**Forest survey robot: product brief**

**Who and why**
- Forest research institutes map stems by carrying laser scanners on foot. They need a wheeled robot that carries two spinning lidars through the stand.
- 20 robots a year, in small batches.

**Must carry**
- Upper lidar: 87 mm across, 76 mm high, four M3 on a 50 mm square, 24 V 18 W. Scan plane at least 950 mm up, level view free all round.
- Lower lidar: 103 mm across, 72 mm high, one 1/4-20 screw and two 4 mm pins 88.9 mm apart, 12 V 8 W. At least 250 mm below the upper one; at most 20 degrees of its circle blocked.
- Inertial unit near the lower lidar: 58 x 42 x 24 mm, two M3 44 mm apart.
- 5 kg of extra payload on top of the body.
- Two signs seen from the front, at least 250 and 350 mm wide.

**Size and mass**
- At most 1,200 mm long, 750 mm wide, 1,250 mm high.
- At most 85 kg, so that four people can lift it over a ditch.

**Duty**
- Roots, mud and brush; ground clearance at least 90 mm.
- At least 1 m/s on the level; slopes of 15 degrees; turns on the spot between stems.
- 3 hours on one charge.
- Takes a 100 N push from a branch at the upper lidar.
- Rain and splashes; 5 to 25 °C in shade.

**Safety and service**
- Stop button on the robot and a radio stop. Stops within 0.3 m on the level and holds on a slope.
- A dead robot can be pushed out after work with one hand tool.
- Battery and fuses reached with the lidars in place.

**Maker**
- A small robot builder with a general metal and assembly shop. Outside suppliers offer machining, casting, moulding, printing, sheet work, welding, woodwork, coating and circuit boards.

## Design

**What the forest asks of a wheel**

I start with mass, because it sets the drives. My budget is 65 kg. The groups add up to more: wheels and axles 17.8, motors and reducers 20, battery 9.8, body 17.6, electronics 3.5, mast 5.5, together about 74 kg. With the payload I calculate with 79 kg, or 775 N, which is 194 N on each wheel.

A 15 degree climb with a rolling drag of 0.1 asks 775 x (0.26 + 0.10) x 0.16 / 4 = 11 N m of each wheel. Turning on the spot is harder. I steer by running one side against the other, so the tyres scrub. With axles 620 mm apart and a track of 568 mm, a ground friction of 0.8 asks 0.8 x 194 x 620 / 841 x 0.16 = 18 N m. At a friction of 1.12 it is 26 N m.

Steered wheels would scrub less. But a 320 x 108 mm tyre that swivels about its centre sweeps a radius of 169 mm. On these axles it would cut into the main body, so the wheelbase would have to grow, and each wheel would need a pivot and a steering motor of its own. More drive torque is simpler to supply, so the wheels stay fixed.

I also leave out suspension. A rigid frame on rough ground can then stand on two diagonal wheels, 388 N each. With a jolt of 2 g that makes 780 N a wheel, which is my load case for the structure.

**Where four long motors can go**

A 24 V, 280 W brushless motor gives 0.9 N m at 3,000 rpm. A 40 to 1 worm reducer at 70 % efficiency makes that 0.9 x 40 x 0.7 = 25 N m at 75 rpm. On a 320 mm tyre this is 1.26 m/s.

With brake and encoder, the motor stack is 230 mm long. Two of them end to end across the robot need 460 mm between the reducers. Even at the full 750 mm of width I would have only 293 mm. Laid lengthwise and pointing outward, a motor would end about 610 mm from the middle, or 1,220 mm overall before any bumper. Pointing inward, the motors would narrow the main body to about 220 mm. So they stand upright beside narrow end boxes, out of the mud, and the worm turns the corner.

The tyre's diameter follows from the reducer: its drain plug hangs 53 mm under the axle, which leaves 107 mm of clearance. A 280 mm tyre would leave 87 mm.

The reducer should not carry the wheel alone. A 20 mm axle in 42CrMo4 runs in a 6204 bearing close to the hub, 67 mm from the wheel's centre. The load case bends it by 780 N x 67 mm = 52 N m, or 67 MPa. A turn on two diagonal wheels adds a side force at the ground: 388 N x 67 mm + 0.8 x 388 N x 160 mm = 76 N m, or 97 MPa. The bearing sees about twice the wheel load, 1.6 kN, against a static rating of about 6.5 kN.

For the dead robot, a steel dog locks each hub to its axle. Six turns back on its captive M8 screw draw the dog's square out of the hub, and the wheel runs free. Nothing comes off to be lost in the moss.

**A tub that takes the drives**

The body is a welded tub in 5052 sheet: floor 2.28 mm, walls 1.9 mm, rim 3.04 mm. At 20 a year, laser cutting, bending and TIG welding need no tooling beyond jigs. The plan is stepped. End boxes 200 mm wide lie between the drives, the main body is 420 mm wide, and side boxes fill the space between front and rear tyres.

Each drive hangs on a 9.53 mm plate in 6061, with its wheel 184 mm outside the tub. The load case puts 780 N x 184 mm = 143 N m into that plate. A U-shaped bulkhead backs the wall, and two cross ties under the floor join the left and right plates. Over a height of 150 mm the moment becomes a pull of about 1 kN, shared by the ties. The plate bends most across its two lower screw holes: 0.95 kN x 77 mm over 451 mm³ is about 160 MPa, against a yield of about 275. Two dowels set its place; their holes in the tub are reamed after welding, because welding moves the sheet.

Two cross members, 50 mm high, stand on the floor from side box to side box, 1 mm from the battery on either side. Half the battery at 2 g, 96 N in the middle of 592 mm, bends one by 14 N m, or 13 MPa, and sags it 0.2 mm.

**A mast that lets the battery out**

A single central post would be simple, but it would stand on the hatch over the battery. Two posts of 30 mm slotted profile at 258 mm from the middle leave the 400 x 310 mm opening free. They stand on rails that also hold the fenders. A crossbar carries the lower lidar and an 18 mm plywood plate the upper one. Sawn profile suits this volume, and the slots let an institute move a sensor.

The branch's 100 N acts 600 mm above the posts' feet. Each post takes 30 N m there, and its M8 screw about 30 N m / 15 mm = 2 kN, a tenth of what an 8.8 screw bears.

**Power, heat and stopping**

Electronics and converters take about 75 W, lidars 26 W and released brakes 28 W. Driving at 1 m/s takes 78 W / (0.7 x 0.8) = 139 W. That makes about 270 W. A 25.6 V, 40 Ah lithium iron phosphate battery holds 1,024 Wh, enough for 3.8 hours.

The tub is closed, so its 75 W leave through about 1.4 m² of skin. At 3.5 to 5 W/m²K the inner air runs 11 to 15 K over the outside. The units stand directly on the floor, the warm ones on heat-conducting paste, and a fan blows over the computer's fins.

Each motor has a spring-applied 0.5 N m brake on its upper shaft end. It gives 20 N m at the wheel; a 15 degree slope asks 8, or 16 if two wheels carry everything. While stopping, part of the torque slows the rotor. I reckon with 16 N m a wheel, so 400 N on 79 kg stops the robot from 1.26 m/s in 0.16 m, plus the brakes' delay. Either of two stop buttons, or the radio receiver, opens the contactor and brake circuit, and separately the drivers' enable line. A button on the rear wall alone would be 1 m from someone pinned at the front bumper. So a second one, in series with the first, stands on the front wall, 95 mm above the bumper and 61 mm behind its face, where a hand reaches it over the bumper.

**Bought parts, cables and building order**

Motors, reducers, brakes, encoders, tyres, drivers and sensors are bought. I turn the axles, hubs and housings, spin the rim halves, and print the motor caps in ASA.

Each drive is built and run on the bench, then bolted on from outside and plugged into two sockets in the body. The motor's power lead drops straight to its socket; its signal cord loops above the fender. The three sensor sockets on the deck differ in coding or pins, so no plug fits the wrong one. Inside, looms run along the side walls and through grommets.

The tub is welded first. Then come bumpers, drives, fenders, electronics, deck, battery, mast and wheels. The front stop button reaches 18 mm over the computer, so it goes in after it and comes out before it. For service the hatch slides out under the mast. The lower sign comes off by two screws before the battery is lifted.

**Against the brief**

- Length 1,064 mm of 1,200, width 676 mm of 750, height 1,126 mm of 1,250: met.
- Mass about 74 kg of 85: met, though 9 kg over my own budget.
- Clearance 107 mm against 90 and speed 1.26 m/s against 1: met.
- Roots, mud and brush: not shown beyond the clearance. The height of root that the robot climbs has to be worked out, and mud and brush tried.
- 15 degree slope: met, 11 N m of 25, or 22 if two diagonal wheels carry everything.
- Turning on the spot: missed on rough ground. On even ground at a friction of 0.8 the rated torque is enough. At 1.12 it runs slightly over the rated torque. A wheel that carries a diagonal load asks 37 N m even at 0.8, more than the 35 N m peak, so the robot may stall there. That peak also lies just above the reducer's 34 N m rating. At 1.12 it asks 1.12 x 388 N x 620 / 841 x 0.16 = 51 N m. Before release the drives must give that from rest, through a reducer rated for it; reducer and motor current have to be worked out, and will cost mass and some clearance, of which 11 kg and 17 mm are to spare.
- 3 hours: 3.8 by calculation on the level, which leaves 214 Wh for climbs and turns. Their share has to be worked out for a typical stand; to be tested.
- Lidars: scan planes at 1,089 mm against 950, and 781 mm, 308 lower against 250: met. The upper one's level view is free, but the top plate and its screws cut beams steeper than about 11 degrees down toward the sides. Posts and cable block about 17 degrees of the lower one, of 20 allowed: met.
- Inertial unit, on the lower lidar's saddle: met.
- Payload: met for strength. At 2 g a strip of the hatch only 100 mm wide would bear 98 N x 334 mm / 4 over 87 mm³, or 94 MPa, against a yield of about 190; 50 N bends the hatch by about 1 mm. The hatch has no fixings for it, so it must be strapped to the rails.
- Signs 297 and 390 mm wide, against 250 and 350: met. The crossbar and the inertial unit hide part of the lower one.
- Branch push: met for strength; the lidar's sway is to be tested.
- Stop button and radio stop: met, with a button at each end. A stiff branch can press the front one, and the robot then stands until someone twists it back; how often brush does that is to be tested. Stopping distance: to be tested. Holding on the slope: met.
- Pushing a dead robot: met with one 6 mm key. A freed wheel has no brake, so it must be chocked on a slope. Chocks do not hold a robot that is being pushed, and on 15 degrees it pulls downhill with 775 x 0.26, about 200 N. So each robot comes with 10 m of 8 mm polyester rope. It is tied round the uphill bumper, with two turns round a stem before the chocks come away, and a second person pays it out. Before release this has to be tried on a 15 degree slope.
- Battery and fuses with the lidars in place: met, once the lower sign is off.
- Rain, cold at 5 °C and heat at 25 °C: to be tested.

The weak spot that stays open is the rigid frame. On rough ground a wheel will lift, and the lidars feel every root. The institutes have yet to say how much shaking their maps bear; if the robot shakes more, one axle has to pivot on the frame. The model does not yet have the stronger motors and reducers that are due before release, nor the rope and chocks.

design.py (build123d, millimetres) builds the pieces and their assembly, and ends with product, the parts list, where each made piece names the folder of its shop programs. Its other words: bodies: what moves as one, the first standing still; joins: how the copies of a body hold; joints: a tree, each at 0 in the pose drawn; couples: gears, screws, belts and cables; rolls: how it runs on the floor; cables: drawn only; order: each copy with the way it comes from, and how far; show: about six seconds of the product at work; along: threaded on before the wire is fixed; carries: the load of its use; yearly: how many are made in a year; spec: the ratings, loads, sizes and flows of such a product; drives: what moves each axis; tools: tool points with their payload. Part 1 of 4:

FILE: design.py
"""Forest survey rover: a skid-steered base with four upright worm drives, and a mast with two lidars."""

import math

from build123d import *


# Stock
WALL_T, SHEET_T = 1.9, 2.28  # aluminium sheet
PLATE_T = 3.04  # aluminium sheet, and steel for the bumper arms
DRIVE_PLATE_T = 9.53  # aluminium plate
BEND_R = {WALL_T: 2.5, SHEET_T: 2.5, PLATE_T: 4}  # inside radius for each thickness
CLEAR = {3: 3.4, 4: 4.5, 5: 5.5, 6: 6.6, 6.35: 7, 8: 9}  # clearance holes
PITCH = {3: 0.5, 4: 0.7, 5: 0.8, 6: 1, 8: 1.25}
SLIP = 0.04  # off a spigot that centres a cover
LEAD_IN = 0.5

# Tub: the front is -x, the left side is -y
NOSE_X, NOSE_Y = 432, 100  # end boxes
MAIN_X, MAIN_Y = 250, 210  # main body
BOX_X, BOX_Y = 115, 298  # side boxes
TUB_Z, TUB_TOP = 168, 427
FLOOR_TOP, RIM_Z = TUB_Z + SHEET_T, TUB_TOP - PLATE_T
WALL_H = RIM_Z - FLOOR_TOP
WELD_STEP = 0.9  # the walls stand on the floor and the rim lies on them; floor, rim and end walls are set back so far for the bead
RIM_W = 24  # from the outer face to the opening
RIM_SCREW = 14  # from the outer face to the cover screws
CLINCH_HOLE, CLINCH_SHANK, CLINCH_THREAD = 6.35, 1.38, 7  # blind M5 clinch nut
GASKET_T, SPACER_T, SPACER_D = 3, 2, 10  # the covers squeeze the foam by a third, down to the spacers
GASKET_HOLE = SPACER_D + 0.3
COVER_HOLE = CLEAR[6]  # for M5: it takes up the shrinkage of the welded tub
COVER_Z = TUB_TOP + SPACER_T
DECK_TOP = COVER_Z + PLATE_T
LID_X = MAIN_X + 1
DECK_SCREWS = [(MAIN_X - RIM_SCREW, 66), (MAIN_X - RIM_SCREW, MAIN_Y - RIM_SCREW), (130, MAIN_Y - RIM_SCREW), (BOX_X - RIM_SCREW, BOX_Y - RIM_SCREW)]  # one quarter
LID_EDGES = (LID_X + RIM_SCREW, NOSE_X - RIM_SCREW)
LID_SCREWS = [(x, b * (NOSE_Y - RIM_SCREW)) for x in (*LID_EDGES, sum(LID_EDGES) / 2) for b in (-1, 1)] + [(x, 0) for x in LID_EDGES]
HATCH, HATCH_LAP, HATCH_PITCHES = (400, 310), 24, (4, 3)  # opening in the deck, overlap of its cover, and gaps between screws along x and y
HATCH_CORNER = 6  # of the opening; a socket wrench passes it to the nearest nuts
HATCH_Z = DECK_TOP + SPACER_T
HATCH_TOP = HATCH_Z + SHEET_T
BULKHEAD_X, BULKHEAD_END, BULKHEAD_Z, BULKHEAD_TOP, BULKHEAD_HOLE = 262, 315, 178, 325, 80  # water runs through under it
GROMMET, GROMMET_Y = (40, 32, 44, 2.5), 64  # hole, bore, flange and its thickness; two in each bulkhead
MEMBER_H, MEMBER_LIP, LIMBER_Y, LIMBER_D = 50, 21, 170, 12  # two cross members carry the floor beside the battery; water runs through their notches
PANEL_HOLE, LARGE_PANEL_HOLE = 16.3, 22.3  # for M16 and M22
POWER_SOCKET_Z, SIGNAL_SOCKET_Z = 240, 397  # beside each motor
DECK_SOCKETS = [(16, -222), (-14, -215), (25, 220)]  # upper lidar, lower lidar, inertial unit
DECK_CODES = {"Deck": ("A", 12), "Lower lidar": ("A", 8), "Inertial": ("B", 5)}  # their coding and pins: no plug goes into another's socket
POWER_D, SIGNAL_D, SENSOR_D, BATTERY_D = 8, 4, 6, 6.5  # cables

STOP_AT, ISOLATOR_AT = (0, 385), (52, 337)  # y and z on the rear wall; the front wall has a stop button at the same place
SOCKET_AT, DATA_AT, VENT_AT = (-52, 337), (52, 385), (-52, 385)  # charge socket, Ethernet socket and pressure vent
DRAIN_AT = (216, 0)  # in the floor
RADIO_X = 335  # on the rear lid

# Slotted profiles: size, slot, lip, cavity, core, bore, corner radius
PROFILE_30 = dict(size=30, slot=8.2, lip=2.1, cavity=16.5, shoulder=10, core=6, bore=6.8, corner=3, void=(11.5, 4))  # slot 8, for M6 hammer nuts
PROFILE_20 = dict(size=20, slot=6.2, lip=1.6, cavity=11, shoulder=6.5, core=3.9, bore=4.2, corner=1.5, void=None)  # slot 6, for M5 hammer nuts
BAR, SMALL_BAR = PROFILE_30["size"], PROFILE_20["size"]
END_TAP = {8: 25, 5: 18}  # depth of the threads in the profiles' ends
RAIL_Y, RAIL_L = 258, 708
RAIL_TOP = DECK_TOP + BAR
RAIL_SCREWS = (-70, 0, 70)
BUMPER_X, BUMPER_Z, BUMPER_L = 517, 275, 570
BUMPER_SCREWS = (128, 152)  # y
ARM_FLANGE_Y = 165
ARM_BOLTS = [(x, z) for x in (365, 407) for z in (189, 301)]
ARM_END_X, ARM_FORK_X, ARM_HEEL_X, ARM_NECK_X, ARM_EDGE = 353, 388, 422, 484, 13
ARM_NUT_HOLE, ARM_NUT = 10.5, (12.7, 5.5)  # M8 clinch nut

# Fenders
FENDER_TOP, FENDER_Y, FENDER_GAP, FENDER_T = 375, 320, 1.5, SHEET_T
FENDER_FLAT = (235, 395)  # x of the two bends on top
FENDER_TIP, FENDER_FOOT_X = 29, 85  # the tip drops as far as it reaches
MOTOR_NOTCH = 79
STEP_TOP, STEP_SCREW_X, FOOT_SCREW_X = 280, 70, 97
STAY_X, STAY_W, STAY_L, STAY_FOOT = 175, 38, 104, 30  # the stay under the slope
STAY_SCREWS = (22, 92)  # from the wall
STAY_WALL_SCREWS = [(-10, -19), (10, -19)]
FENDER_POST_X = 338
FENDER_POST_L = DECK_TOP - FENDER_TOP

# Worm reducer of size 040
RATIO, CENTRES = 40, 40
CASE_W, CASE_H, CASE_END, CASE_BOSS = 78, 100, 71.5, (87, 3.5)  # over its two faces; height; from the axle to the worm's end; diameter and height of each face
CASE_SPIGOT, CASE_PCD, CASE_TAP = (60, 2.5), 75, 14  # on both faces, with four M6
CASE_BORE, CASE_SHAFT_D, CASE_WHEEL, CASE_WORM_D = 19, 30, (61, 18), 18  # hollow output shaft, and the room that wheel and worm take
CASE_NECK_D, CASE_FLANGE = 56, (100, 9)  # the motor's flange: over its corners, and thickness
AXLE_KEY, SHAFT_KEY, BRAKE_KEY = (6, 40, 3.5, 2.8), (4, 16, 2.5, 1.8), (2, 8, 1.2, 1)  # DIN 6885: width, length, depth in shaft, depth in hub

# Drive plate; its sizes count from the axle
AXLE_X, AXLE_Z = 310, 160
PLATE_BACK, PLATE_END, PLATE_HALF, PLATE_TOP, PLATE_RECESS = -43, 41, 42, 157, 7
PLATE_SCREWS = [(x, z) for x in (-31, -11) for z in (68, 145)]  # beside the motor, where a straight driver reaches them from outside
PLATE_DOWELS = [(-21, z) for z in (83, 130)]
DOWEL, DOWEL_TIGHT, DOWEL_SLIP = (6, 16), 0.02, 0.03
PLATE_NUT_HOLE = 8.7  # M6 clinch nut
COUNTERSINK = 13.5  # ISO 10642 M6
TIES, TIE_DROP = (-68, 95), 4  # two ties under the floor join the left and the right plate

# Axle; lengths along it count from the reducer's inner face
CASE_Y = NOSE_Y + DRIVE_PLATE_T
WORM_AT = CASE_W / 2
AXLE_BEARING = (20, 47, 14, 28.6)  # 6204: bore, outside, width, inner ring
CIRCLIP, CIRCLIP_GROOVE = dict(t=1.75, lug=6.4, back=4.4, hole=2.5, gap=7.3), (49.5, 1.85)  # DIN 472, for a bore of 47
AXLE_AT, COLLAR_AT, BEARING_AT, SLEEVE_L, SLEEVE_D = 3, 86, 100, 11, 28
SLEEVE_AT = BEARING_AT + AXLE_BEARING[2]
HUB_AT = SLEEVE_AT + SLEEVE_L
END_PLAY = 0.2
HOUSING_FLANGE_T, HOUSING_D, HOUSING_RECESS = 8, 58, 3
HOUSING_L = HUB_AT - 1 - CASE_W
HOUSING_GROOVE = (BEARING_AT - CASE_W - CIRCLIP_GROOVE[1], BEARING_AT - CASE_W)
SEAL = (28, 40, 7)  # DIN 3760
HUB_L, HUB_D, HUB_WELL_D, HUB_WELL_AT, HUB_FLANGE, HUB_PILOT = 48, 44, 39, 33, (126, 12), 5
HUB_BOSS = (48, 24)  # diameter round the dog, and where it begins
HUB_BUSH, HUB_SHOULDER = (20, 23, 20), (20.5, 2)  # the hub runs on a dry bush when it is set free
HUB_RECESS = (28.6, HUB_SHOULDER[1] + HUB_BUSH[2])  # diameter and floor of the room for shim and circlip
HUB_SHIM, FREE_PLAY = (20, 28, 1), 0.2  # DIN 988; end play of the hub when it is free
HUB_CIRCLIP, HUB_GROOVE = dict(t=1.2, lug=4, back=2.6, hole=2, gap=3.6), (19, 1.3)  # DIN 471, for a shaft of 20
HUB_GROOVE_AT = HUB_RECESS[1] + HUB_SHIM[2] + FREE_PLAY
HUB_SCALLOPS = (112, 48)  # circle and diameter; they leave five arms, and room for the rim nuts
POCKET_AT, AXLE_FLATS = 26, 11  # the floor of the hub's square pocket, from its inner face, where the axle's flats begin; their length
AXLE_L = HUB_AT + POCKET_AT + AXLE_FLATS - AXLE_AT
DOG_SQUARE, DOG_CORNER, DOG_SLOT, DOG_SLIP, DOG_GAP = 29, 5, 14, 0.08, 0.5  # the slip comes off the dog's square and the axle's flats; its jaws clear the pocket's floor
DOG_AT = POCKET_AT + DOG_GAP
DOG_JAW, DOG_D = HUB_WELL_AT - DOG_AT, HUB_WELL_D - 0.2
DOG_SEAT, DOG_BODY, DOG_L, DOG_NOSE_D, DOG_BORE = 15.5, 16, 30.5, 23, 16  # from the end of its jaws to the screw's seat, to the end of its body and of its nose
DOG_SEAL, DOG_SEAL_GROOVE = (35, 2), (35.8, 12, 14.5)  # O-ring, squeezed by a fifth; diameter and walls of its groove
LOCK_WASHER, DOG_WASHER = (8.7, 13.5, 2.5), (8.4, 15, 1.6)  # a wedge-lock pair under the screw's head, and ISO 7092 over it
DOG_HEAD_TOP = DOG_SEAT + LOCK_WASHER[2] + 8
DOG_CIRCLIP, DOG_GROOVE = dict(t=1, lug=3.8, back=2, hole=1.7, gap=4.2), (16.8, 1.1)  # DIN 472, for a bore of 16
DOG_GROOVE_AT = DOG_HEAD_TOP + DOG_WASHER[2] + FREE_PLAY
AXLE_COLLAR_D, AXLE_TIGHT, AXLE_SLIP, AXLE_TAP = 26, 0.01, 0.03, (22, 27)
AXLE_COLLAR = (COLLAR_AT - AXLE_AT, BEARING_AT - AXLE_AT)
AXLE_KEY_Z = WORM_AT - AXLE_AT
AXLE_GROOVE = (HUB_AT + HUB_GROOVE_AT - AXLE_AT, HUB_AT + HUB_GROOVE_AT + HUB_GROOVE[1] - AXLE_AT)

# Motor column; heights count from the axle
MOTOR_X, MOTOR_Y = AXLE_X + CENTRES, CASE_Y + WORM_AT
MOTOR_AT = 70
MOTOR_D, MOTOR_L, MOTOR_FLANGE_T, MOTOR_PCD, MOTOR_PILOT = 76, 148, 8, 88, (50, 2.5)
MOTOR_SHAFT, MOTOR_TAIL, MOTOR_BOSS, MOTOR_KEY_Z, MOTOR_OUTLET = (11, 23), (6, 53), (70, 2), -13, (14, 6, 120)  # the outlet: diameter, length, height
BAND_AT, BAND_H = MOTOR_AT + MOTOR_L, 35
BAND_SPIGOT, BAND_DEPTH, BAND_PCD, BAND_SHAFT_HOLE = (70.8, 6), 32, 58, 12
LEAD_HOLE, LEAD_X = 10, -28  # the plugs of brake and thermistor pass through it into the cap
BRAKE_AT, BRAKE_D, BRAKE_L, BRAKE_PCD, BRAKE_DISC, BRAKE_HUB, BRAKE_LEAD_Z = BAND_AT + MOTOR_BOSS[1], 46, 25, 40, (33, 4), (10.5, 8), 12
BRAKE_WIRE, BRAKE_WIRE_Y, BRAKE_WIRE_X = 1.3, 2.9, -25  # diameter of the coil's two leads, and where they leave it side by side
CAP_AT, CAP_H, CAP_WALL = BAND_AT + BAND_H, 47, 2.4
ENCODER_AT, ENCODER, ENCODER_EARS, ENCODER_LEAD_Z = CAP_AT + BAND_SPIGOT[1], (30, 16), 19.5, 6
CAP_PAD, CAP_SOCKET_Z = (24, 4), 29  # width and thickness of the flat that carries the socket
CAP_SCREW_Z, CAP_TAP = BAND_SPIGOT[1] / 2, (7, 9)

# Wheels
TYRE_D, TYRE_W, LUG_H, LUGS, LUG_W = 320, 108, 12, 16, 13
BEAD_D, RIM_T, RIM_HALF, RIM_D = 152, 1.52, 41, 176  # 6 inch bead seat
RIM_CORNER, RIM_FLARE = 6, 4
VALVE_HOLE, VALVE_Z, VALVE_ANGLE = 9, 16, 162
WHEEL_PCD, WHEEL_BOLTS = 108, 5
RIM_PCD = 122  # black screws hold the halves together when the wheel is off
TRACK_Y = CASE_Y + HUB_AT + HUB_L + RIM_T

# Mast
MAST_X, FOOT_L, FOOT_SCREWS = -32, 150, (-58, 58)
POST_Z, POST_L = RAIL_TOP + BAR, 520
CROSSBAR_TOP, CLEAT_L, CLEAT_SCREWS = 741, 85, (16, 44)
CROSSBAR_L = 2 * RAIL_Y - BAR - 0.4
CLEAT_Y, CLEAT_Z = RAIL_Y - BAR, CROSSBAR_TOP - BAR - CLEAT_L
TOP_Z, TOP_PLATE, TOP_CORNER = POST_Z + POST_L, (110, 554, 18), 4
LIDAR_BASE, BASE_CORNER, BASE_CHAMFER, BASE_SCREW_PITCH, BASE_TAP = (110, 20), 6, 1, 80, (12, 16)
UPPER_LIDAR = dict(d=87, base=26, window=27, cap=23, window_d=78)
UPPER_PITCH, BASE_POCKET = 50, (80, 12)  # four M3 under the lidar, in a pocket
UPPER_Z = TOP_Z + TOP_PLATE[2] + LIDAR_BASE[1]
LOWER_LIDAR = dict(d=103, base=19, window=38, cap=15, window_d=101)
LOWER_PINS, LOWER_SCREW, LOWER_THREAD = 44.45, 6.35, 7.1  # 1/4-20 mount with two pins 3.5 inch apart
LOWER_Z = CROSSBAR_TOP + SHEET_T
SADDLE_W, SADDLE_DROP, SADDLE_SCREW_Y = 114, 28, 40
SADDLE_TONGUE, IMU, IMU_Z = (76, 64), (58, 42, 24), 689  # drop and width of the tongue in front; the inertial unit on it
IMU_X, IMU_SCREW_Y = MAST_X - BAR / 2 - SHEET_T, 22  # its back and its screws
SIGN_T = 3
UPPER_SIGN, UPPER_SIGN_SCREW_Y = (297, 178), 125
LOWER_SIGN, LOWER_SIGN_SCREW_Y = (390, 286), 150
WOOD_PILOT = (2.5, 18)
CABLE_TIE_Z, CLEAT_TIE_Z, CROSSBAR_TIE_Y, LIDAR_TIE_Y, TIE_W = 965, 702, 205, -62, 4.8
MAST_CABLE, CLEAT_CABLE = (BAR / 2 + 3.2, 7), (BAR / 2 + 3.2, 12)  # where a cable lies in its tie
SIGN_NOTCH = (8, BAR + 2)  # the lower sign leaves room for a tie
POST_TIE_Z, UPPER_TIE_Z, TOP_TIE = 580, 780, (40, -120)  # more ties, behind the posts and under the top plate

# Battery and electronics
BATTERY, VOLTS = (170, 260, 210), 25.6
PAD_T, ROD_Y, ROD_L = 2, 138, 240
BATTERY_Z = FLOOR_TOP + PAD_T
BATTERY_TOP = BATTERY_Z + BATTERY[2]
MEMBER_X = BATTERY[0] / 2 + 1
TERMINAL_X, TERMINAL_Y, TERMINAL_H, TERMINAL_TAP = 52, 95, 4, 16
TERMINAL_WASHER, TERMINAL_SPRING = (8.4, 18, 1.5), (8.4, 18, 2)  # the conical washer, DIN 6796, stands 2.6 high when free; it is drawn flat
CLAMP_L, CLAMP_W, CLAMP_H = 298, 44, 18
BOARD, BOARD_AT, BOARD_HOLES, STANDOFF_L, STANDOFF_D, STANDOFF_TAP = (100, 90, 1.6), (328, 0), (45, 40), 20, 4.2, 9
BOARD_Z = TUB_Z + STANDOFF_L
PLUGS = {  # sockets on the controller board
    **{f"brake {k + 1}": (x, -36) for k, x in enumerate((-33, -22, -11, 0))},
    "contactor": (13.5, -36), "precharge": (-32, 36), "supply": (30, -36), "stop": (41, -9), "front stop": (41, -20), "radio": (41, 14), "front driver": (-43, 12), "rear driver": (-43, -10), "usb": (-26, 12),
}
SOCKET_H, EAR, EAR_T, STUD = 6, 12, 3, (4, 12)  # each unit has ears, and stands on the floor on flush studs; every nut lies under the hatch or a lid
BAY_X = 154
UNITS = {  # case, holes in its ears, sockets on top, places on the floor with their turn
    "driver": dict(size=(76, 90, 14), holes=[(-30, -51), (30, -51), (-30, 51), (30, 51)], sockets=[(x, y) for x in (28, -30) for y in (-20, 0, 20)], at=[(-BAY_X, 0, 180), (BAY_X, 0, 0)]),
    "converter": dict(size=(68, 50, 28), holes=[(-40, 0), (40, 0)], sockets=[(-26, 0), (26, -16), (26, 0), (26, 16)], at=[(BAY_X, -148, 0), (-BAY_X, 92, 0)]),
    "contactor": dict(size=(60, 48, 56), holes=[(-36, 0), (36, 0)], sockets=[(-18, 12), (-18, -12), (18, 0)], at=[(BAY_X, -92, 0)]),
    "fuse block": dict(size=(62, 112, 28), holes=[(-37, 0), (37, 0)], sockets=[(x, y) for x in (-20, 20) for y in range(-45, 46, 18)], at=[(BAY_X, 118, 0)]),
    "computer": dict(size=(110, 120, 40), holes=[(-40, -66), (40, -66), (-40, 66), (40, 66)], sockets=[(x, y) for y in (-51, 51) for x in (25, 0, -25)], at=[(-348, 0, 0)]),
    "switch": dict(size=(68, 52, 26), holes=[(-40, 0), (40, 0)], sockets=[(0, -16), (-26, -14), (-26, 14), (26, -16), (26, 0)], at=[(-BAY_X, 148, 0)]),
    "interface": dict(size=(68, 46, 26), holes=[(-40, 0), (40, 0)], sockets=[(-26, 0), (26, 12), (26, -12)], at=[(-BAY_X, -148, 0), (-BAY_X, -96, 0)]),
    "shunt": dict(size=(64, 36, 24), holes=[(-38, 0), (38, 0)], sockets=[(0, 0)], at=[(330, 68, 0)]),
}
FAN, FAN_PITCH, FAN_HOLE, FAN_FLANGE, FAN_BORE, FAN_HUB, FAN_STRUT, FAN_BLADES = (80, 25), 71.5, 4.3, 4, 76.4, 35, 3, 7
FAN_SCREW, FAN_WIRE = (5, 8), 1.4

# Loom
TIE_BASE, TIE_OFF, TIE_T = (19, 1.5), 8, 1.2  # a tie's bonded base; it holds its cables so far off the wall
TIE_LOOPS = {"Wide tie": (28, 8), "Flat tie": (18, 6.5), "Round tie": (8, 8)}  # each kind is drawn at the size of its fullest bundle
LOOM_X, LOOM_Y, LOOM_Z, POCKET_Y = MAIN_X - WALL_T - TIE_OFF, MAIN_Y - WALL_T - TIE_OFF, 271.5, BOX_Y - WALL_T - TIE_OFF
LOOMS = {  # the cables along the left and the right wall, from the bottom up
    -1: {"usb": SIGNAL_D, "serial": SIGNAL_D, "brake": SIGNAL_D, "24 V": SIGNAL_D, "upper lidar": SENSOR_D, "lower lidar": SENSOR_D},
    1: {"data": 5, "inertial unit": SENSOR_D, "drive": POWER_D, "brake": SIGNAL_D, "12 V": 5},
}
OUTER_Y, INNER_Y, BEYOND_X = GROMMET_Y + 4, GROMMET_Y - 4, 285  # two rows of cables pass each grommet
LOOM_TIE_X, LOOM_TIE_Y, SIGNAL_TIE_Z, STOP_TIE_Z = 130, 118, 330, 270
FRONT_STOP_Y, FRONT_STOP_Z = -14, 345  # the front stop button's cable: under the rim, and along the left wall above the loom
POCKET_TIE, BATTERY_TIE, RIM_TIE, LIP_TIE_X = (45, 325), (75, 40), (MAIN_X, 39), MEMBER_X + 12.5

ENDS = (-1, 1)
CORNERS = [(a, b) for a in ENDS for b in ENDS]  # front left, front right, rear left, rear right
LOW = (Align.CENTER, Align.CENTER, Align.MIN)
HIGH = (Align.CENTER, Align.CENTER, Align.MAX)


# ---------------------------------------------------------------- sketch helpers

def outline(corners):
    """A flat shape through corners (x, y) or (x, y, radius)."""
    with BuildSketch() as shape:
        with BuildLine():
            Polyline(*[c[:2] for c in corners], close=True)
        make_face()
        for radius in sorted({c[2] for c in corners if len(c) == 3 and c[2]}):
            fillet([v for v in shape.vertices() if any(math.dist((v.X, v.Y), c[:2]) < 1e-4 for c in corners if c[2:] == (radius,))], radius)
    return shape.sketch


def folded(points, t, radii=None):
    """The section of a bent sheet: one face runs through the points, and the metal lies to its left."""
    ways = [(Vector(q) - Vector(p)).normalized() for p, q in zip(points, points[1:])]
    near, far = [], []
    for k, point in enumerate(points):
        before, after = ways[max(k - 1, 0)], ways[min(k, len(ways) - 1)]
        other = Vector(point) + Vector(0, 0, 1).cross(before + after) * (t / (1 + before.dot(after)))
        turn = before.cross(after).Z
        r = 0 if abs(turn) < 1e-6 else radii[k - 1] if radii else BEND_R[t]
        near.append((*point, r and r + t * (turn > 0)))
        far.append((other.X, other.Y, r and r + t * (turn < 0)))
    return outline(near + far[::-1])


def chamfered(steps):
    """Radius and height of each corner of a turned section, from (diameter, z) or (diameter, z, chamfer)."""
    points, corners = [Vector(s[0] / 2, s[1]) for s in steps], []
    for k, step in enumerate(steps):
        sides = [points[k - 1], points[(k + 1) % len(points)]]
        corners += [points[k] + (side - points[k]).normalized() * step[2] for side in sides] if len(step) == 3 else [points[k]]
    return [(c.X, c.Y) for c in corners]


def turned(steps):
    """Half the section of a turned piece, ready to revolve about z."""
    return Plane.XZ * outline(chamfered(steps))


def quarters(points):
    """The points of one quarter, and their images in the other three."""
    return [(a * x, b * y) for a, b in CORNERS for x, y in points]


def ring(pcd, count, start=0):
    return [(pcd / 2 * math.cos(math.radians(start + 360 * k / count)), pcd / 2 * math.sin(math.radians(start + 360 * k / count))) for k in range(count)]


def whole(quarter):
    """A closed outline from the corners of its first quarter."""
    half = quarter + [(-c[0], *c[1:]) for c in quarter[::-1]]
    return half + [(-c[0], -c[1], *c[2:]) for c in half]


def deck_plan(inset, convex, concave):
    """Main body and side boxes, seen from above."""
    return [(MAIN_X - inset, MAIN_Y - inset, convex), (BOX_X - inset, MAIN_Y - inset, concave), (BOX_X - inset, BOX_Y - inset, convex)]


def tub_plan():
    """Floor and rim: they reach to the middle of the walls' edges."""
    convex, concave = BEND_R[WALL_T] + WALL_T - WELD_STEP, BEND_R[WALL_T] + WELD_STEP
    return outline(whole([(NOSE_X - WELD_STEP, NOSE_Y - WELD_STEP), (MAIN_X - WELD_STEP, NOSE_Y - WELD_STEP, concave), *deck_plan(WELD_STEP, convex, concave)]))


def lid_plan(inset, radius):
    return outline([(LID_X + inset, inset - NOSE_Y, radius), (NOSE_X - inset, inset - NOSE_Y, radius), (NOSE_X - inset, NOSE_Y - inset, radius), (LID_X + inset, NOSE_Y - inset, radius)])


def hatch_plan(lap, radius):
    """The opening in the deck, widened by so much all round."""
    return outline([(a * (HATCH[0] / 2 + lap), b * (HATCH[1] / 2 + lap), radius) for a, b in ((1, 1), (-1, 1), (-1, -1), (1, -1))])


def holes(points, d):
    with BuildSketch() as pattern:
        with Locations(*points):
            Circle(d / 2)
    return pattern.sketch


def profile_corners(p):
    """The outside of a slotted profile."""
    half, slot, cavity, under = p["size"] / 2, p["slot"] / 2, p["cavity"] / 2, p["size"] / 2 - p["lip"]
    flank = [(half, slot, 0.4), (under, slot, 0.4), (under, cavity, 0.4), (p["shoulder"], cavity, 0.4), (p["core"], cavity - p["shoulder"] + p["core"], 0.4)]
    side = [(x, -y, r) for x, y, r in flank] + flank[::-1] + [(half, half, p["corner"])]
    return [(x * c - y * s, x * s + y * c, r) for c, s in ((1, 0), (0, 1), (-1, 0), (0, -1)) for x, y, r in side]


def profile_voids(p):
    """Place and diameter of the holes along a slotted profile."""
    return [(0, 0, p["bore"])] + ([(x, y, p["void"][1]) for x, y in quarters([(p["void"][0],) * 2])] if p["void"] else [])


def profile(p):
    with BuildSketch() as section:
        add(outline(profile_corners(p)))
        for x, y, d in profile_voids(p):
            add(holes([(x, y)], d), mode=Mode.SUBTRACT)
    return section.sketch


def keyway(bore, key):
    """A keyway in a bore, toward +x."""
    return outline([(0, -key[0] / 2), (bore / 2 + key[3], -key[0] / 2), (bore / 2 + key[3], key[0] / 2), (0, key[0] / 2)])


def key_seat(shaft, key, z):
    """The floor of a milled keyway on the +x side of a shaft."""
    with BuildSketch(Plane.YZ.offset(shaft / 2 - key[2])) as seat:
        with Locations((0, z)):
            SlotOverall(key[1], key[0], rotation=90)
    return seat.sketch


def blind_tap(d, thread, hole):
    """A blind tapped hole that runs down from z = 0."""
    core = round(d - PITCH[d], 1)
    with BuildPart() as tap:
        revolve(turned([(0, 0), (d, 0), (d, -thread), (core, -thread), (core, -hole), (0, -hole - 0.3 * core)]), Axis.Z)
    return tap.part


# ---------------------------------------------------------------- places

def at(point, out, along=None):
    """A place whose z points along out."""
    return Location(Plane(origin=point, x_dir=along, z_dir=out))


def on_end(a):
    """Pieces are drawn for the rear end, and turned round for the front."""
    return Rot(0, 0, 90 - 90 * a)


def on_axle(a, b, along):
    """On an axle, so far from the reducer's inner face: z points outboard, x forward."""
    return at((a * AXLE_X, b * (CASE_Y + along), AXLE_Z), (0, b, 0), (-1, 0, 0))


def on_reducer(a, b):
    """In the middle of a worm wheel: z points up, x toward the worm."""
    return at((a * AXLE_X, b * MOTOR_Y, AXLE_Z), (0, 0, 1), (a, 0, 0))


def on_plate(a, b, x, z, y):
    """At a point of a drive plate, so far from the robot's middle: z points outboard."""
    return at((a * (AXLE_X + x), b * y, AXLE_Z + z), (0, b, 0), (a, 0, 0))


def on_motor(a, b, up):
    """On a motor's axis, so far above the axle: x points toward the axle."""
    return at((a * MOTOR_X, b * MOTOR_Y, AXLE_Z + up), (0, 0, 1), (-a, 0, 0))


def on_stay(a, b):
    """Under a fender's slope, at the wall: x points outboard, z through the fender."""
    up = Vector(-a, 0, 1).normalized()
    return at(Vector(a * STAY_X, b * MAIN_Y, FENDER_TOP - FENDER_FLAT[0] + STAY_X) - up * FENDER_T, up, (0, b, 0))


def in_keyway(shaft, key, z):
    return at((shaft / 2 - key[2], 0, z), (1, 0, 0), (0, 0, 1))


def on_floor(x, y, turn):
    return Pos(x, y, FLOOR_TOP) * Rot(0, 0, turn)


def plate_holes(points):
    """World x and z of holes in a rear drive plate."""
    return [(AXLE_X + x, AXLE_Z + z) for x, z in points]


WHEEL_HOLES, RIM_HOLES, SCALLOPS = ring(WHEEL_PCD, WHEEL_BOLTS), ring(RIM_PCD, WHEEL_BOLTS, 180 / WHEEL_BOLTS), ring(HUB_SCALLOPS[0], WHEEL_BOLTS, 180 / WHEEL_BOLTS)
VALVE = Plane.YZ.rotated((0, 0, VALVE_ANGLE))
CASE_SCREWS, MOTOR_SCREWS, BRAKE_SCREWS, BAND_SCREWS = ring(CASE_PCD, 4, 45), ring(MOTOR_PCD, 4, 45), ring(BRAKE_PCD, 3), ring(BAND_PCD, 3)
TIE_SCREWS = [(x, -TIE_DROP) for x in TIES]
COVER_SCREWS = quarters(DECK_SCREWS) + [(a * x, y) for a in ENDS for x, y in LID_SCREWS]
HATCH_SCREWS = [((HATCH[0] + HATCH_LAP) * (i / HATCH_PITCHES[0] - 0.5), (HATCH[1] + HATCH_LAP) * (j / HATCH_PITCHES[1] - 0.5))
                for i in range(HATCH_PITCHES[0] + 1) for j in range(HATCH_PITCHES[1] + 1) if i % HATCH_PITCHES[0] == 0 or j % HATCH_PITCHES[1] == 0]
UNIT_STUDS = [tuple((on_floor(*place) * Pos(*hole)).position)[:2] for unit in UNITS.values() for place in unit["at"] for hole in unit["holes"]]
FAN_SCREWS = quarters([(FAN_PITCH / 2,) * 2])
STANDOFFS = [(BOARD_AT[0] + x, BOARD_AT[1] + y) for x, y in quarters([BOARD_HOLES])]


# ---------------------------------------------------------------- tub

def make_floor():
    """The electrical units stand on it, and it leads their heat to the walls and the outside."""
    with BuildPart() as floor:
        with BuildSketch():
            add(tub_plan())
            add(holes(UNIT_STUDS, STUD[0]), mode=Mode.SUBTRACT)
            add(holes(STANDOFFS, STANDOFF_D), mode=Mode.SUBTRACT)
            add(holes([(0, b * ROD_Y) for b in ENDS], CLEAR[6]), mode=Mode.SUBTRACT)
            add(holes([DRAIN_AT], PANEL_HOLE), mode=Mode.SUBTRACT)
        extrude(amount=SHEET_T)
    return floor.part


def make_side_wall():
    stair = [(NOSE_X - WALL_T, NOSE_Y), (MAIN_X, NOSE_Y), (MAIN_X, MAIN_Y), (BOX_X, MAIN_Y), (BOX_X, BOX_Y)]
    stay = [(on_stay(1, 1) * Pos(0, y, z)).position for y, z in STAY_WALL_SCREWS]
    with BuildPart() as wall:
        extrude(folded(stair + [(-x, y) for x, y in stair[::-1]], WALL_T), WALL_H)
        for y, points, d in ((NOSE_Y, plate_holes(PLATE_SCREWS), CLEAR[6]), (NOSE_Y, plate_holes(PLATE_DOWELS), DOWEL[0] + DOWEL_SLIP), (NOSE_Y, ARM_BOLTS, ARM_NUT_HOLE),
                             (MAIN_Y, [(p.X, p.Z) for p in stay], CLEAR[5]), (BOX_Y, [(STEP_SCREW_X, STEP_TOP - SMALL_BAR / 2)], CLEAR[5])):
            extrude(Plane.XZ.offset(-y) * holes([(a * x, z - FLOOR_TOP) for a in ENDS for x, z in points], d), WALL_T, mode=Mode.SUBTRACT)
        for z, d in ((POWER_SOCKET_Z, LARGE_PANEL_HOLE), (SIGNAL_SOCKET_Z, PANEL_HOLE)):
            extrude(Plane.YZ * holes([(MOTOR_Y, z - FLOOR_TOP)], d), MAIN_X, both=True, mode=Mode.SUBTRACT)
    return wall.part


def end_wall(openings):
    with BuildPart() as wall:
        with BuildSketch():
            Rectangle(2 * (NOSE_Y - WELD_STEP), WALL_H, align=(Align.CENTER, Align.MIN))
            for (y, z), d in openings:
                add(holes([(y, z - FLOOR_TOP)], d), mode=Mode.SUBTRACT)
        extrude(amount=WALL_T)
    return wall.part


def make_front_wall():
    return end_wall([(STOP_AT, LARGE_PANEL_HOLE)])


def make_rear_wall():
    return end_wall([(STOP_AT, LARGE_PANEL_HOLE), (ISOLATOR_AT, LARGE_PANEL_HOLE), (SOCKET_AT, PANEL_HOLE), (DATA_AT, PANEL_HOLE), (VENT_AT, PANEL_HOLE)])


def make_top_rim():
    with BuildPart() as rim:
        with BuildSketch():
            add(tub_plan())
            add(outline(whole(deck_plan(RIM_W, 4, 8))), mode=Mode.SUBTRACT)
            for a in ENDS:
                add(on_end(a) * lid_plan(RIM_W, 4), mode=Mode.SUBTRACT)
            add(holes(COVER_SCREWS, CLINCH_HOLE), mode=Mode.SUBTRACT)
        extrude(amount=PLATE_T)
    return rim.part


def make_bulkhead():
    """The side walls are drawn against it before they are welded, so it sets the width of its end box."""
    y, flange, height = NOSE_Y - WALL_T, BULKHEAD_END - BULKHEAD_X, BULKHEAD_TOP - BULKHEAD_Z
    with BuildPart() as bulkhead:
        extrude(folded([(flange, y), (0, y), (0, -y), (flange, -y)], PLATE_T), height)
        for points, d in ((PLATE_SCREWS, PLATE_NUT_HOLE), (PLATE_DOWELS, DOWEL[0] + DOWEL_SLIP)):
            extrude(Plane.XZ * holes([(x - BULKHEAD_X, z - BULKHEAD_Z) for x, z in plate_holes(points)], d), y, both=True, mode=Mode.SUBTRACT)
        for points, d in (([(0, height / 2)], BULKHEAD_HOLE), ([(u, height / 2 + v) for u, v in FAN_SCREWS], CLEAR[FAN_SCREW[0]]), ([(b * GROMMET_Y, LOOM_Z - BULKHEAD_Z) for b in ENDS], GROMMET[0])):
            extrude(Plane.YZ * holes(points, d), PLATE_T, mode=Mode.SUBTRACT)
    return bulkhead.part


def make_cross_member():
    """It stands on the floor from one side box to the other, and carries the battery's weight into their walls."""
    with BuildPart() as member:
        extrude(Plane.XZ * folded([(MEMBER_LIP, MEMBER_H), (0, MEMBER_H), (0, 0)], WALL_T), BOX_Y - WALL_T, both=True)
        extrude(Plane.YZ * holes([(b * LIMBER_Y, 0) for b in ENDS], LIMBER_D), WALL_T, mode=Mode.SUBTRACT)
    return member.part


def make_deck():
    with BuildPart() as deck:
        with BuildSketch():
            add(outline(whole(deck_plan(0, 5, 3))))
            add(hatch_plan(0, HATCH_CORNER), mode=Mode.SUBTRACT)
            add(holes(quarters(DECK_SCREWS), COVER_HOLE), mode=Mode.SUBTRACT)
            add(holes([(x, b * RAIL_Y) for b in ENDS for x in RAIL_SCREWS], CLEAR[6]), mode=Mode.SUBTRACT)
            add(holes(HATCH_SCREWS, CLINCH_HOLE), mode=Mode.SUBTRACT)
            add(holes(DECK_SOCKETS, PANEL_HOLE), mode=Mode.SUBTRACT)
        extrude(amount=PLATE_T)
    return deck.part


def make_hatch():
    """It slides out under the mast, and opens the way to the battery, the fuses and every unit of the main body."""
    with BuildPart() as hatch:
        with BuildSketch():
            add(hatch_plan(HATCH_LAP, 10))
            add(holes(HATCH_SCREWS, CLEAR[5]), mode=Mode.SUBTRACT)
        extrude(amount=SHEET_T)
    return hatch.part


def make_hatch_gasket():
    with BuildPart() as gasket:
        with BuildSketch():
            add(hatch_plan(HATCH_LAP - 1, 9))
            add(hatch_plan(0, HATCH_CORNER), mode=Mode.SUBTRACT)
            add(holes(HATCH_SCREWS, GASKET_HOLE), mode=Mode.SUBTRACT)
        extrude(amount=GASKET_T)
    return gasket.part


def make_deck_gasket():
    with BuildPart() as gasket:
        with BuildSketch():
            add(outline(whole(deck_plan(1, 4, 4))))
            add(outline(whole(deck_plan(RIM_W, 4, 8))), mode=Mode.SUBTRACT)
            add(holes(quarters(DECK_SCREWS), GASKET_HOLE), mode=Mode.SUBTRACT)
        extrude(amount=GASKET_T)
    return gasket.part


def lid(radio):
    with BuildPart() as plate:
        with BuildSketch():
            add(lid_plan(0, 2))
            add(holes(LID_SCREWS, COVER_HOLE), mode=Mode.SUBTRACT)
            if radio:
                add(holes([(RADIO_X, 0)], PANEL_HOLE), mode=Mode.SUBTRACT)
        extrude(amount=SHEET_T)
    return plate.part


def make_front_lid():
    return lid(False)


def make_rear_lid():
    return lid(True)


def make_lid_gasket():
    with BuildPart() as gasket:
        with BuildSketch():
            add(lid_plan(1, 2))
            add(lid_plan(RIM_W, 4), mode=Mode.SUBTRACT)
            add(holes(LID_SCREWS, GASKET_HOLE), mode=Mode.SUBTRACT)
        extrude(amount=GASKET_T)
    return gasket.part


# ---------------------------------------------------------------- rails, bumpers, fenders

COUNTERBORE = {5: 9.5, 6: 13, LOWER_SCREW: 13, 8: 14}  # those of 13 mm take a washer
BARS = {  # profile, length, cross holes (place, screw, side of its counterbore), tapped ends (thread, which ends)
    "rail": (PROFILE_30, RAIL_L, [(RAIL_L / 2 + a * FENDER_POST_X, 5, 1) for a in ENDS], None),
    "bumper": (PROFILE_30, BUMPER_L, [], None),
    "step bar": (PROFILE_20, 2 * BOX_X, [], None),
    "fender post": (PROFILE_20, FENDER_POST_L, [], (5, (0, 1))),
    "cross tie": (PROFILE_20, 2 * NOSE_Y, [], (5, (0, 1))),
    "mast foot": (PROFILE_30, FOOT_L, [(FOOT_L / 2, 8, 1)] + [(FOOT_L / 2 + x, 6, -1) for x in FOOT_SCREWS], None),
    "mast post": (PROFILE_30, POST_L, [], (8, (0, 1))),
    "cleat": (PROFILE_30, CLEAT_L, [(z, 6, 1) for z in CLEAT_SCREWS], (8, (1,))),
    "crossbar": (PROFILE_30, CROSSBAR_L, [(CROSSBAR_L / 2, LOWER_SCREW, -1)] + [(CROSSBAR_L / 2 + b * CLEAT_Y, 8, 1) for b in ENDS], None),
}


def slotted_bar(name):
    """A length of profile along z. Cross holes run along x; a counterbore reaches down to the core."""
    p, length, cross, tapped = BARS[name]
    with BuildPart() as bar:
        extrude(profile(p), length)
        for z, screw, side in cross:
            extrude(Plane.YZ * holes([(0, z)], CLEAR[screw]), p["size"], both=True, mode=Mode.SUBTRACT)
            extrude(Plane.YZ.offset(side * p["core"]) * holes([(0, z)], COUNTERBORE[screw]), side * p["size"], mode=Mode.SUBTRACT)
        for end in tapped[1] if tapped else ():
            with Locations((0, 0, end * length)):
                Cylinder(tapped[0] / 2, 2 * END_TAP[tapped[0]], mode=Mode.SUBTRACT)
    return bar.part


def make_rail():
    return slotted_bar("rail")


def make_bumper():
    return slotted_bar("bumper")


def make_step_bar():
    return slotted_bar("step bar")


def make_fender_post():
    return slotted_bar("fender post")


def make_left_bumper_arm():
    """For the front left and the rear right corner; z counts from the bumper's middle."""
    face, low, high = BUMPER_X - BAR / 2, ARM_BOLTS[0][1] - BUMPER_Z, ARM_BOLTS[1][1] - BUMPER_Z
    with BuildPart() as arm:
        with BuildSketch(Plane.XY.offset(low - ARM_EDGE)):
            add(folded([(ARM_END_X, 0), (face, 0), (face, ARM_FLANGE_Y - NOSE_Y)], PLATE_T))
        extrude(amount=high - low + 2 * ARM_EDGE)
        with BuildSketch(Plane.XZ):
            add(outline([(face + 1, -BAR / 2), (face + 1, BAR / 2), (ARM_NECK_X - 22, BAR / 2, 8), (ARM_HEEL_X, high + ARM_EDGE, 8), (ARM_END_X, high + ARM_EDGE, 6), (ARM_END_X, high - ARM_EDGE, 6),
                         (ARM_FORK_X, high - ARM_EDGE, 10), (ARM_FORK_X, low + ARM_EDGE, 10), (ARM_END_X, low + ARM_EDGE, 6), (ARM_END_X, low - ARM_EDGE, 6), (ARM_HEEL_X, low - ARM_EDGE, 8), (ARM_NECK_X + 8, -BAR / 2, 4)]))
            add(holes([(x, z - BUMPER_Z) for x, z in ARM_BOLTS], CLEAR[8]), mode=Mode.SUBTRACT)
        extrude(amount=ARM_FLANGE_Y, both=True, mode=Mode.INTERSECT)
        extrude(Plane.YZ.offset(face) * holes([(y - NOSE_Y, 0) for y in BUMPER_SCREWS], CLEAR[6]), -PLATE_T, mode=Mode.SUBTRACT)
    return arm.part


def make_right_bumper_arm():
    with BuildPart() as arm:
        mirror(make_left_bumper_arm(), Plane.XZ)
    return arm.part


def make_left_fender():
    """For the front left and the rear right corner; z counts from its top."""
    drop = FENDER_TOP - STEP_TOP - FENDER_T
    inner, outer = FENDER_FLAT
    nose, main, box = NOSE_Y + FENDER_GAP, MAIN_Y + FENDER_GAP, BOX_Y + FENDER_GAP
    with BuildPart() as fender:
        with BuildSketch(Plane.XZ.offset(-FENDER_Y)):
            add(folded([(outer + FENDER_TIP, -FENDER_TIP), (outer, 0), (inner, 0), (inner - drop, -drop), (FENDER_FOOT_X, -drop)], FENDER_T))
        extrude(amount=FENDER_Y - nose)
        with BuildSketch() as round_the_body:
            add(outline([(0, 0), (MAIN_X + FENDER_GAP, 0), (MAIN_X + FENDER_GAP, main, 3), (BOX_X + FENDER_GAP, main), (BOX_X + FENDER_GAP, box, 3), (0, box)]))
            with Locations((MOTOR_X, MOTOR_Y / 2)):
                SlotCenterToCenter(MOTOR_Y, MOTOR_NOTCH, rotation=90)
            add(holes([(FENDER_POST_X, RAIL_Y), (FOOT_SCREW_X, BOX_Y + SMALL_BAR / 2)], CLEAR[5]))
        extrude(amount=-FENDER_TOP, mode=Mode.SUBTRACT)
        extrude(Pos(0, 0, -FENDER_TOP) * on_stay(1, 1) * holes([(x, 0) for x in STAY_SCREWS], CLEAR[5]), 2 * FENDER_T, both=True, mode=Mode.SUBTRACT)
        fillet([e for e in fender.edges() if abs(e.length - FENDER_T) < 0.01 and e.center().X > outer + FENDER_TIP / 2], 5)
    return fender.part


def make_right_fender():
    with BuildPart() as fender:
        mirror(make_left_fender(), Plane.XZ)
    return fender.part


def make_fender_stay():
    with BuildPart() as stay:
        extrude(Plane.XZ * folded([(STAY_L, 0), (0, 0), (0, -STAY_FOOT)], SHEET_T), STAY_W / 2, both=True)
        extrude(holes([(x, 0) for x in STAY_SCREWS], CLEAR[5]), -SHEET_T, mode=Mode.SUBTRACT)
        extrude(Plane.YZ * holes(STAY_WALL_SCREWS, CLEAR[5]), SHEET_T, mode=Mode.SUBTRACT)
        fillet(stay.edges().filter_by(Axis.Z).group_by(Axis.X)[-1], 5)
    return stay.part


# ---------------------------------------------------------------- wheel drive

def drive_plate_blank():
    """For the front left and the rear right corner: the axle runs along y, and the face y = 0 lies on the tub."""
    (back, front), high, low = (TIES[0] - SMALL_BAR / 2, TIES[1] + SMALL_BAR / 2), SMALL_BAR / 2 - TIE_DROP, -SMALL_BAR / 2 - TIE_DROP
    with BuildPart() as plate:
        with BuildSketch(Plane.XZ):
            add(outline([(PLATE_BACK, -PLATE_HALF, 10), (PLATE_END, -PLATE_HALF, 10), (front, low, 4), (front, high, 4), (PLATE_END, high, 4), (PLATE_END, PLATE_HALF, 10),
                         (0, PLATE_HALF, 10), (0, PLATE_TOP, 6), (PLATE_BACK, PLATE_TOP, 6), (PLATE_BACK, high, 4), (back, high, 4), (back, low, 4)]))
        extrude(amount=-DRIVE_PLATE_T)
    return plate.part


def make_left_drive_plate():
    """Its recess centres the reducer, and covers the end of the hollow shaft."""
    face, sunk = Plane.XZ.offset(-DRIVE_PLATE_T), (COUNTERSINK - CLEAR[6]) / 2
    with BuildPart() as plate:
        add(drive_plate_blank())
        revolve(face * turned([(0, 0), (CASE_SPIGOT[0] + 2 * LEAD_IN, 0), (CASE_SPIGOT[0], LEAD_IN), (CASE_SPIGOT[0], PLATE_RECESS), (0, PLATE_RECESS)]), Axis.Y, mode=Mode.SUBTRACT)
        for points, d in ((CASE_SCREWS + PLATE_SCREWS, CLEAR[6]), (TIE_SCREWS, CLEAR[5]), (PLATE_DOWELS, DOWEL[0] - DOWEL_TIGHT)):
            extrude(face * holes(points, d), DRIVE_PLATE_T, mode=Mode.SUBTRACT)
        with Locations(*[Plane.XZ * Pos(*p) for p in CASE_SCREWS]):
            Cone(CLEAR[6] / 2, COUNTERSINK / 2, sunk, align=HIGH, mode=Mode.SUBTRACT)
    return plate.part


def make_right_drive_plate():
    with BuildPart() as plate:
        mirror(make_left_drive_plate(), Plane.XZ)
    return plate.part


def make_cross_tie():
    return slotted_bar("cross tie")


def axle_steps():
    stub, seat, hub_seat = CASE_BORE - AXLE_SLIP, AXLE_BEARING[0] + AXLE_TIGHT, AXLE_BEARING[0] - AXLE_SLIP
    (collar, outer), sleeve = AXLE_COLLAR, SLEEVE_AT - AXLE_AT
    return [(0, 0), (stub, 0, 1), (stub, collar), (AXLE_COLLAR_D, collar, LEAD_IN), (AXLE_COLLAR_D, outer, LEAD_IN), (seat, outer), (seat, sleeve), (hub_seat, sleeve), (hub_seat, AXLE_L, 1), (0, AXLE_L)]


def make_axle():
    """Its keyed end slides into the reducer; on the other end a circlip keeps the hub on, and two flats drive the dog."""
    with BuildPart() as axle:
        revolve(turned(axle_steps()), Axis.Z)
        extrude(key_seat(CASE_BORE, AXLE_KEY, AXLE_KEY_Z), AXLE_KEY[0], mode=Mode.SUBTRACT)
        with Locations(*[(side * (DOG_SLOT - DOG_SLIP), 0, AXLE_L) for side in ENDS]):
            Box(DOG_SLOT - DOG_SLIP, AXLE_COLLAR_D, AXLE_FLATS, align=HIGH, mode=Mode.SUBTRACT)
        with Locations((0, 0, AXLE_GROOVE[0])):
            add(make_ring(HUB_GROOVE[0], AXLE_COLLAR_D, HUB_GROOVE[1]), mode=Mode.SUBTRACT)
        with Locations((0, 0, AXLE_L)):
            add(blind_tap(8, *AXLE_TAP), mode=Mode.SUBTRACT)
    return axle.part


def axle_housing_steps():
    """The bearing slides into its seat, H7, and stands between a shoulder and a circlip."""
    seat, shoulder, mouth = AXLE_BEARING[1], SLEEVE_AT + END_PLAY - CASE_W, HOUSING_GROOVE[0] - 5
    return [(CASE_SPIGOT[0], 0, LEAD_IN), (CASE_BOSS[0], 0, LEAD_IN), (CASE_BOSS[0], HOUSING_FLANGE_T, LEAD_IN), (HOUSING_D, HOUSING_FLANGE_T), (HOUSING_D, HOUSING_L, 2), (SEAL[1], HOUSING_L, LEAD_IN),
            (SEAL[1], shoulder), (seat, shoulder), (seat, mouth), (seat + 2, mouth - 3), (seat + 2, HOUSING_RECESS), (CASE_SPIGOT[0], HOUSING_RECESS)]

def make_axle_housing():
    with BuildPart() as housing:
        revolve(turned(axle_housing_steps()), Axis.Z)
        with Locations((0, 0, HOUSING_GROOVE[0])):
            Cylinder(CIRCLIP_GROOVE[0] / 2, CIRCLIP_GROOVE[1], align=LOW, mode=Mode.SUBTRACT)
        extrude(holes(CASE_SCREWS, CLEAR[6]), HOUSING_FLANGE_T, mode=Mode.SUBTRACT)
    return housing.part


def seal_sleeve_steps():
    return [(AXLE_BEARING[0], 0, LEAD_IN), (SLEEVE_D, 0, 1), (SLEEVE_D, SLEEVE_L, LEAD_IN), (AXLE_BEARING[0], SLEEVE_L, LEAD_IN)]


def make_seal_sleeve():
    with BuildPart() as sleeve:
        revolve(turned(seal_sleeve_steps()), Axis.Z)
    return sleeve.part


def hub_steps():
    (flange_d, flange), (boss_d, boss), (recess_d, recess), pilot, bore = HUB_FLANGE, HUB_BOSS, HUB_RECESS, HUB_D - 0.3, HUB_BUSH[1]
    return [(HUB_SHOULDER[0], 0, LEAD_IN), (HUB_D, 0, 1), (HUB_D, boss - 3), (boss_d, boss), (boss_d, HUB_L - flange, 3), (flange_d, HUB_L - flange, 1), (flange_d, HUB_L, 1), (pilot, HUB_L),
            (pilot, HUB_L + HUB_PILOT, 1), (HUB_WELL_D, HUB_L + HUB_PILOT, LEAD_IN), (HUB_WELL_D, HUB_WELL_AT), (recess_d, HUB_WELL_AT), HUB_RECESS, (bore, recess, LEAD_IN), (bore, HUB_SHOULDER[1]), HUB_SHOULDER]


def dog_square(slip=0):
    with BuildSketch() as square:
        RectangleRounded(DOG_SQUARE - slip, DOG_SQUARE - slip, DOG_CORNER)
    return square.sketch


def make_hub():
    with BuildPart() as hub:
        revolve(turned(hub_steps()), Axis.Z)
        extrude(Plane.XY.offset(POCKET_AT) * dog_square(), HUB_WELL_AT - POCKET_AT, mode=Mode.SUBTRACT)
        extrude(holes(WHEEL_HOLES, 8), HUB_L, mode=Mode.SUBTRACT)
        extrude(holes(SCALLOPS, HUB_SCALLOPS[1]), HUB_L, mode=Mode.SUBTRACT)
    return hub.part


def dog_steps(low=0):
    return [(CLEAR[8], low), (DOG_D, low), (DOG_D, DOG_BODY, LEAD_IN), (DOG_NOSE_D, DOG_BODY, 1), (DOG_NOSE_D, DOG_L, 1), (DOG_BORE, DOG_L, 0.3), (DOG_BORE, DOG_SEAT), (CLEAR[8], DOG_SEAT)]


def dog_jaws():
    with BuildSketch() as jaws:
        add(dog_square(DOG_SLIP))
        Rectangle(DOG_SLOT, DOG_SQUARE, mode=Mode.SUBTRACT)
    return jaws.sketch


def make_freewheel_dog():
    """Screwed home, it locks the hub to the axle's flats, clamps it against the sleeve and seals the greased well.
    Its screw is captive in its nose: six turns back draw its square out of the hub, which then runs free, and a dead rover can be pushed."""
    seal_d, seal_from, seal_to = DOG_SEAL_GROOVE
    with BuildPart() as dog:
        extrude(dog_jaws(), DOG_JAW)
        chamfer(dog.edges().group_by(Axis.Z)[0], LEAD_IN)
        revolve(turned(dog_steps(DOG_JAW)), Axis.Z)
        Box(DOG_SLOT, HUB_WELL_D, AXLE_FLATS, align=LOW, mode=Mode.SUBTRACT)
        with Locations((0, 0, seal_from)):
            add(make_ring(seal_d, HUB_WELL_D, seal_to - seal_from), mode=Mode.SUBTRACT)
        with Locations((0, 0, DOG_GROOVE_AT)):
            Cylinder(DOG_GROOVE[0] / 2, DOG_GROOVE[1], align=LOW, mode=Mode.SUBTRACT)
    return dog.part


def brake_housing_steps():
    top = BAND_H + BAND_SPIGOT[1]
    return [(MOTOR_BOSS[0], 0, LEAD_IN), (MOTOR_D, 0, LEAD_IN), (MOTOR_D, BAND_H), (BAND_SPIGOT[0], BAND_H), (BAND_SPIGOT[0], top, LEAD_IN), (BAND_SHAFT_HOLE, top),
            (BAND_SHAFT_HOLE, BAND_DEPTH), (MOTOR_BOSS[0], BAND_DEPTH)]


def make_brake_housing():
    """It leaves 12 mm round the brake for the leads."""
    top = BAND_H + BAND_SPIGOT[1]
    with BuildPart() as housing:
        revolve(turned(brake_housing_steps()), Axis.Z)
        extrude(holes(BAND_SCREWS, CLEAR[3]), top, mode=Mode.SUBTRACT)
        extrude(holes(ring(2 * ENCODER_EARS, 2, 90), 3), top, mode=Mode.SUBTRACT)
        extrude(holes([(LEAD_X, 0)], LEAD_HOLE), top, mode=Mode.SUBTRACT)
        with Locations(*[at((0, side * BAND_SPIGOT[0] / 2, BAND_H + CAP_SCREW_Z), (0, side, 0)) for side in ENDS]):
            add(blind_tap(3, *CAP_TAP), mode=Mode.SUBTRACT)
    return housing.part


def make_motor_cap():
    bore, (pad_w, pad_t) = MOTOR_D - 2 * CAP_WALL, CAP_PAD
    with BuildPart() as cap:
        revolve(turned([(bore, 0, LEAD_IN), (MOTOR_D, 0), (MOTOR_D, CAP_H, 1.5), (0, CAP_H), (0, CAP_H - 3), (bore, CAP_H - 3, 1.5)]), Axis.Z)
        with Locations((MOTOR_D / 2 - pad_t / 2, 0, CAP_H)):
            Box(pad_t, pad_w, CAP_H - CAP_SOCKET_Z + pad_w / 2, align=HIGH)
        extrude(Plane.XZ * holes([(0, CAP_SCREW_Z)], CLEAR[3]), MOTOR_D, both=True, mode=Mode.SUBTRACT)
        extrude(Plane.YZ * holes([(0, CAP_SOCKET_Z)], PANEL_HOLE), MOTOR_D, mode=Mode.SUBTRACT)
    return cap.part


def make_rim_half():
    """Two of them, back to back, make a split rim."""
    with BuildPart() as rim:
        revolve(Plane.XZ * folded([(HUB_D / 2, 0), (BEAD_D / 2, 0), (BEAD_D / 2, RIM_HALF), (RIM_D / 2, RIM_HALF)], RIM_T, (RIM_CORNER, RIM_FLARE)), Axis.Z)
        extrude(holes(WHEEL_HOLES, CLEAR[8]), RIM_T, mode=Mode.SUBTRACT)
        extrude(holes(RIM_HOLES, CLEAR[6]), RIM_T, mode=Mode.SUBTRACT)
        extrude(VALVE * holes([(0, VALVE_Z)], VALVE_HOLE), BEAD_D, mode=Mode.SUBTRACT)
    return rim.part


# ---------------------------------------------------------------- mast

def make_mast_foot():
    return slotted_bar("mast foot")


def make_mast_post():
    return slotted_bar("mast post")


def make_cleat():
    return slotted_bar("cleat")


def make_crossbar():
    return slotted_bar("crossbar")


BASE_SCREWS, UPPER_SCREWS = quarters([(BASE_SCREW_PITCH / 2,) * 2]), quarters([(UPPER_PITCH / 2,) * 2])


def make_top_plate():
    with BuildPart() as plate:
        with BuildSketch():
            RectangleRounded(*TOP_PLATE[:2], TOP_CORNER)
            add(holes([(0, b * RAIL_Y) for b in ENDS], CLEAR[8]), mode=Mode.SUBTRACT)
            add(holes(BASE_SCREWS, CLEAR[5]), mode=Mode.SUBTRACT)
        extrude(amount=TOP_PLATE[2])
        extrude(Plane.YZ.offset(-TOP_PLATE[0] / 2) * holes([(b * UPPER_SIGN_SCREW_Y, TOP_PLATE[2] / 2) for b in ENDS], WOOD_PILOT[0]), WOOD_PILOT[1], mode=Mode.SUBTRACT)
    return plate.part


def make_lidar_base():
    """It spreads the upper lidar's heat."""
    size, height = LIDAR_BASE
    with BuildPart() as base:
        with BuildSketch():
            RectangleRounded(size, size, BASE_CORNER)
            add(holes(UPPER_SCREWS, CLEAR[3]), mode=Mode.SUBTRACT)
        extrude(amount=height)
        chamfer(base.faces().sort_by(Axis.Z)[-1].outer_wire().edges(), BASE_CHAMFER)
        Cylinder(BASE_POCKET[0] / 2, BASE_POCKET[1], align=LOW, mode=Mode.SUBTRACT)
        with Locations(*[Pos(*p) * Rot(180, 0, 0) for p in BASE_SCREWS]):
            add(blind_tap(5, *BASE_TAP), mode=Mode.SUBTRACT)
    return base.part


def make_lidar_saddle():
    """The lower lidar stands on it, and the inertial unit hangs on its tongue."""
    (tongue, tongue_w), front = SADDLE_TONGUE, -BAR / 2 - SHEET_T
    with BuildPart() as saddle:
        extrude(Plane.XZ * folded([(BAR / 2, SHEET_T), (front, SHEET_T), (front, -tongue)], SHEET_T), SADDLE_W / 2, both=True)
        with BuildSketch(Plane.YZ.offset(front)):
            side = [(SADDLE_W / 2, SHEET_T), (SADDLE_W / 2, -SADDLE_DROP, 4), (tongue_w / 2, -SADDLE_DROP, 4), (tongue_w / 2, -tongue, 4)]
            add(outline(side + [(-c[0], *c[1:]) for c in side[::-1]]))
            add(holes([(b * SADDLE_SCREW_Y, -BAR / 2) for b in ENDS], CLEAR[6]), mode=Mode.SUBTRACT)
            add(holes([(b * IMU_SCREW_Y, IMU_Z - CROSSBAR_TOP) for b in ENDS], CLEAR[3]), mode=Mode.SUBTRACT)
        extrude(amount=2 * BAR, mode=Mode.INTERSECT)
        extrude(holes([(0, 0)], CLEAR[LOWER_SCREW]), SHEET_T, mode=Mode.SUBTRACT)
        extrude(holes([(0, b * LOWER_PINS) for b in ENDS], 4), SHEET_T, mode=Mode.SUBTRACT)
    return saddle.part


def sign(size, screws, d):
    with BuildPart() as sheet:
        with BuildSketch():
            RectangleRounded(*size, 3, align=(Align.CENTER, Align.MAX))
            add(holes(screws, d), mode=Mode.SUBTRACT)
        extrude(amount=SIGN_T)
    return sheet.part
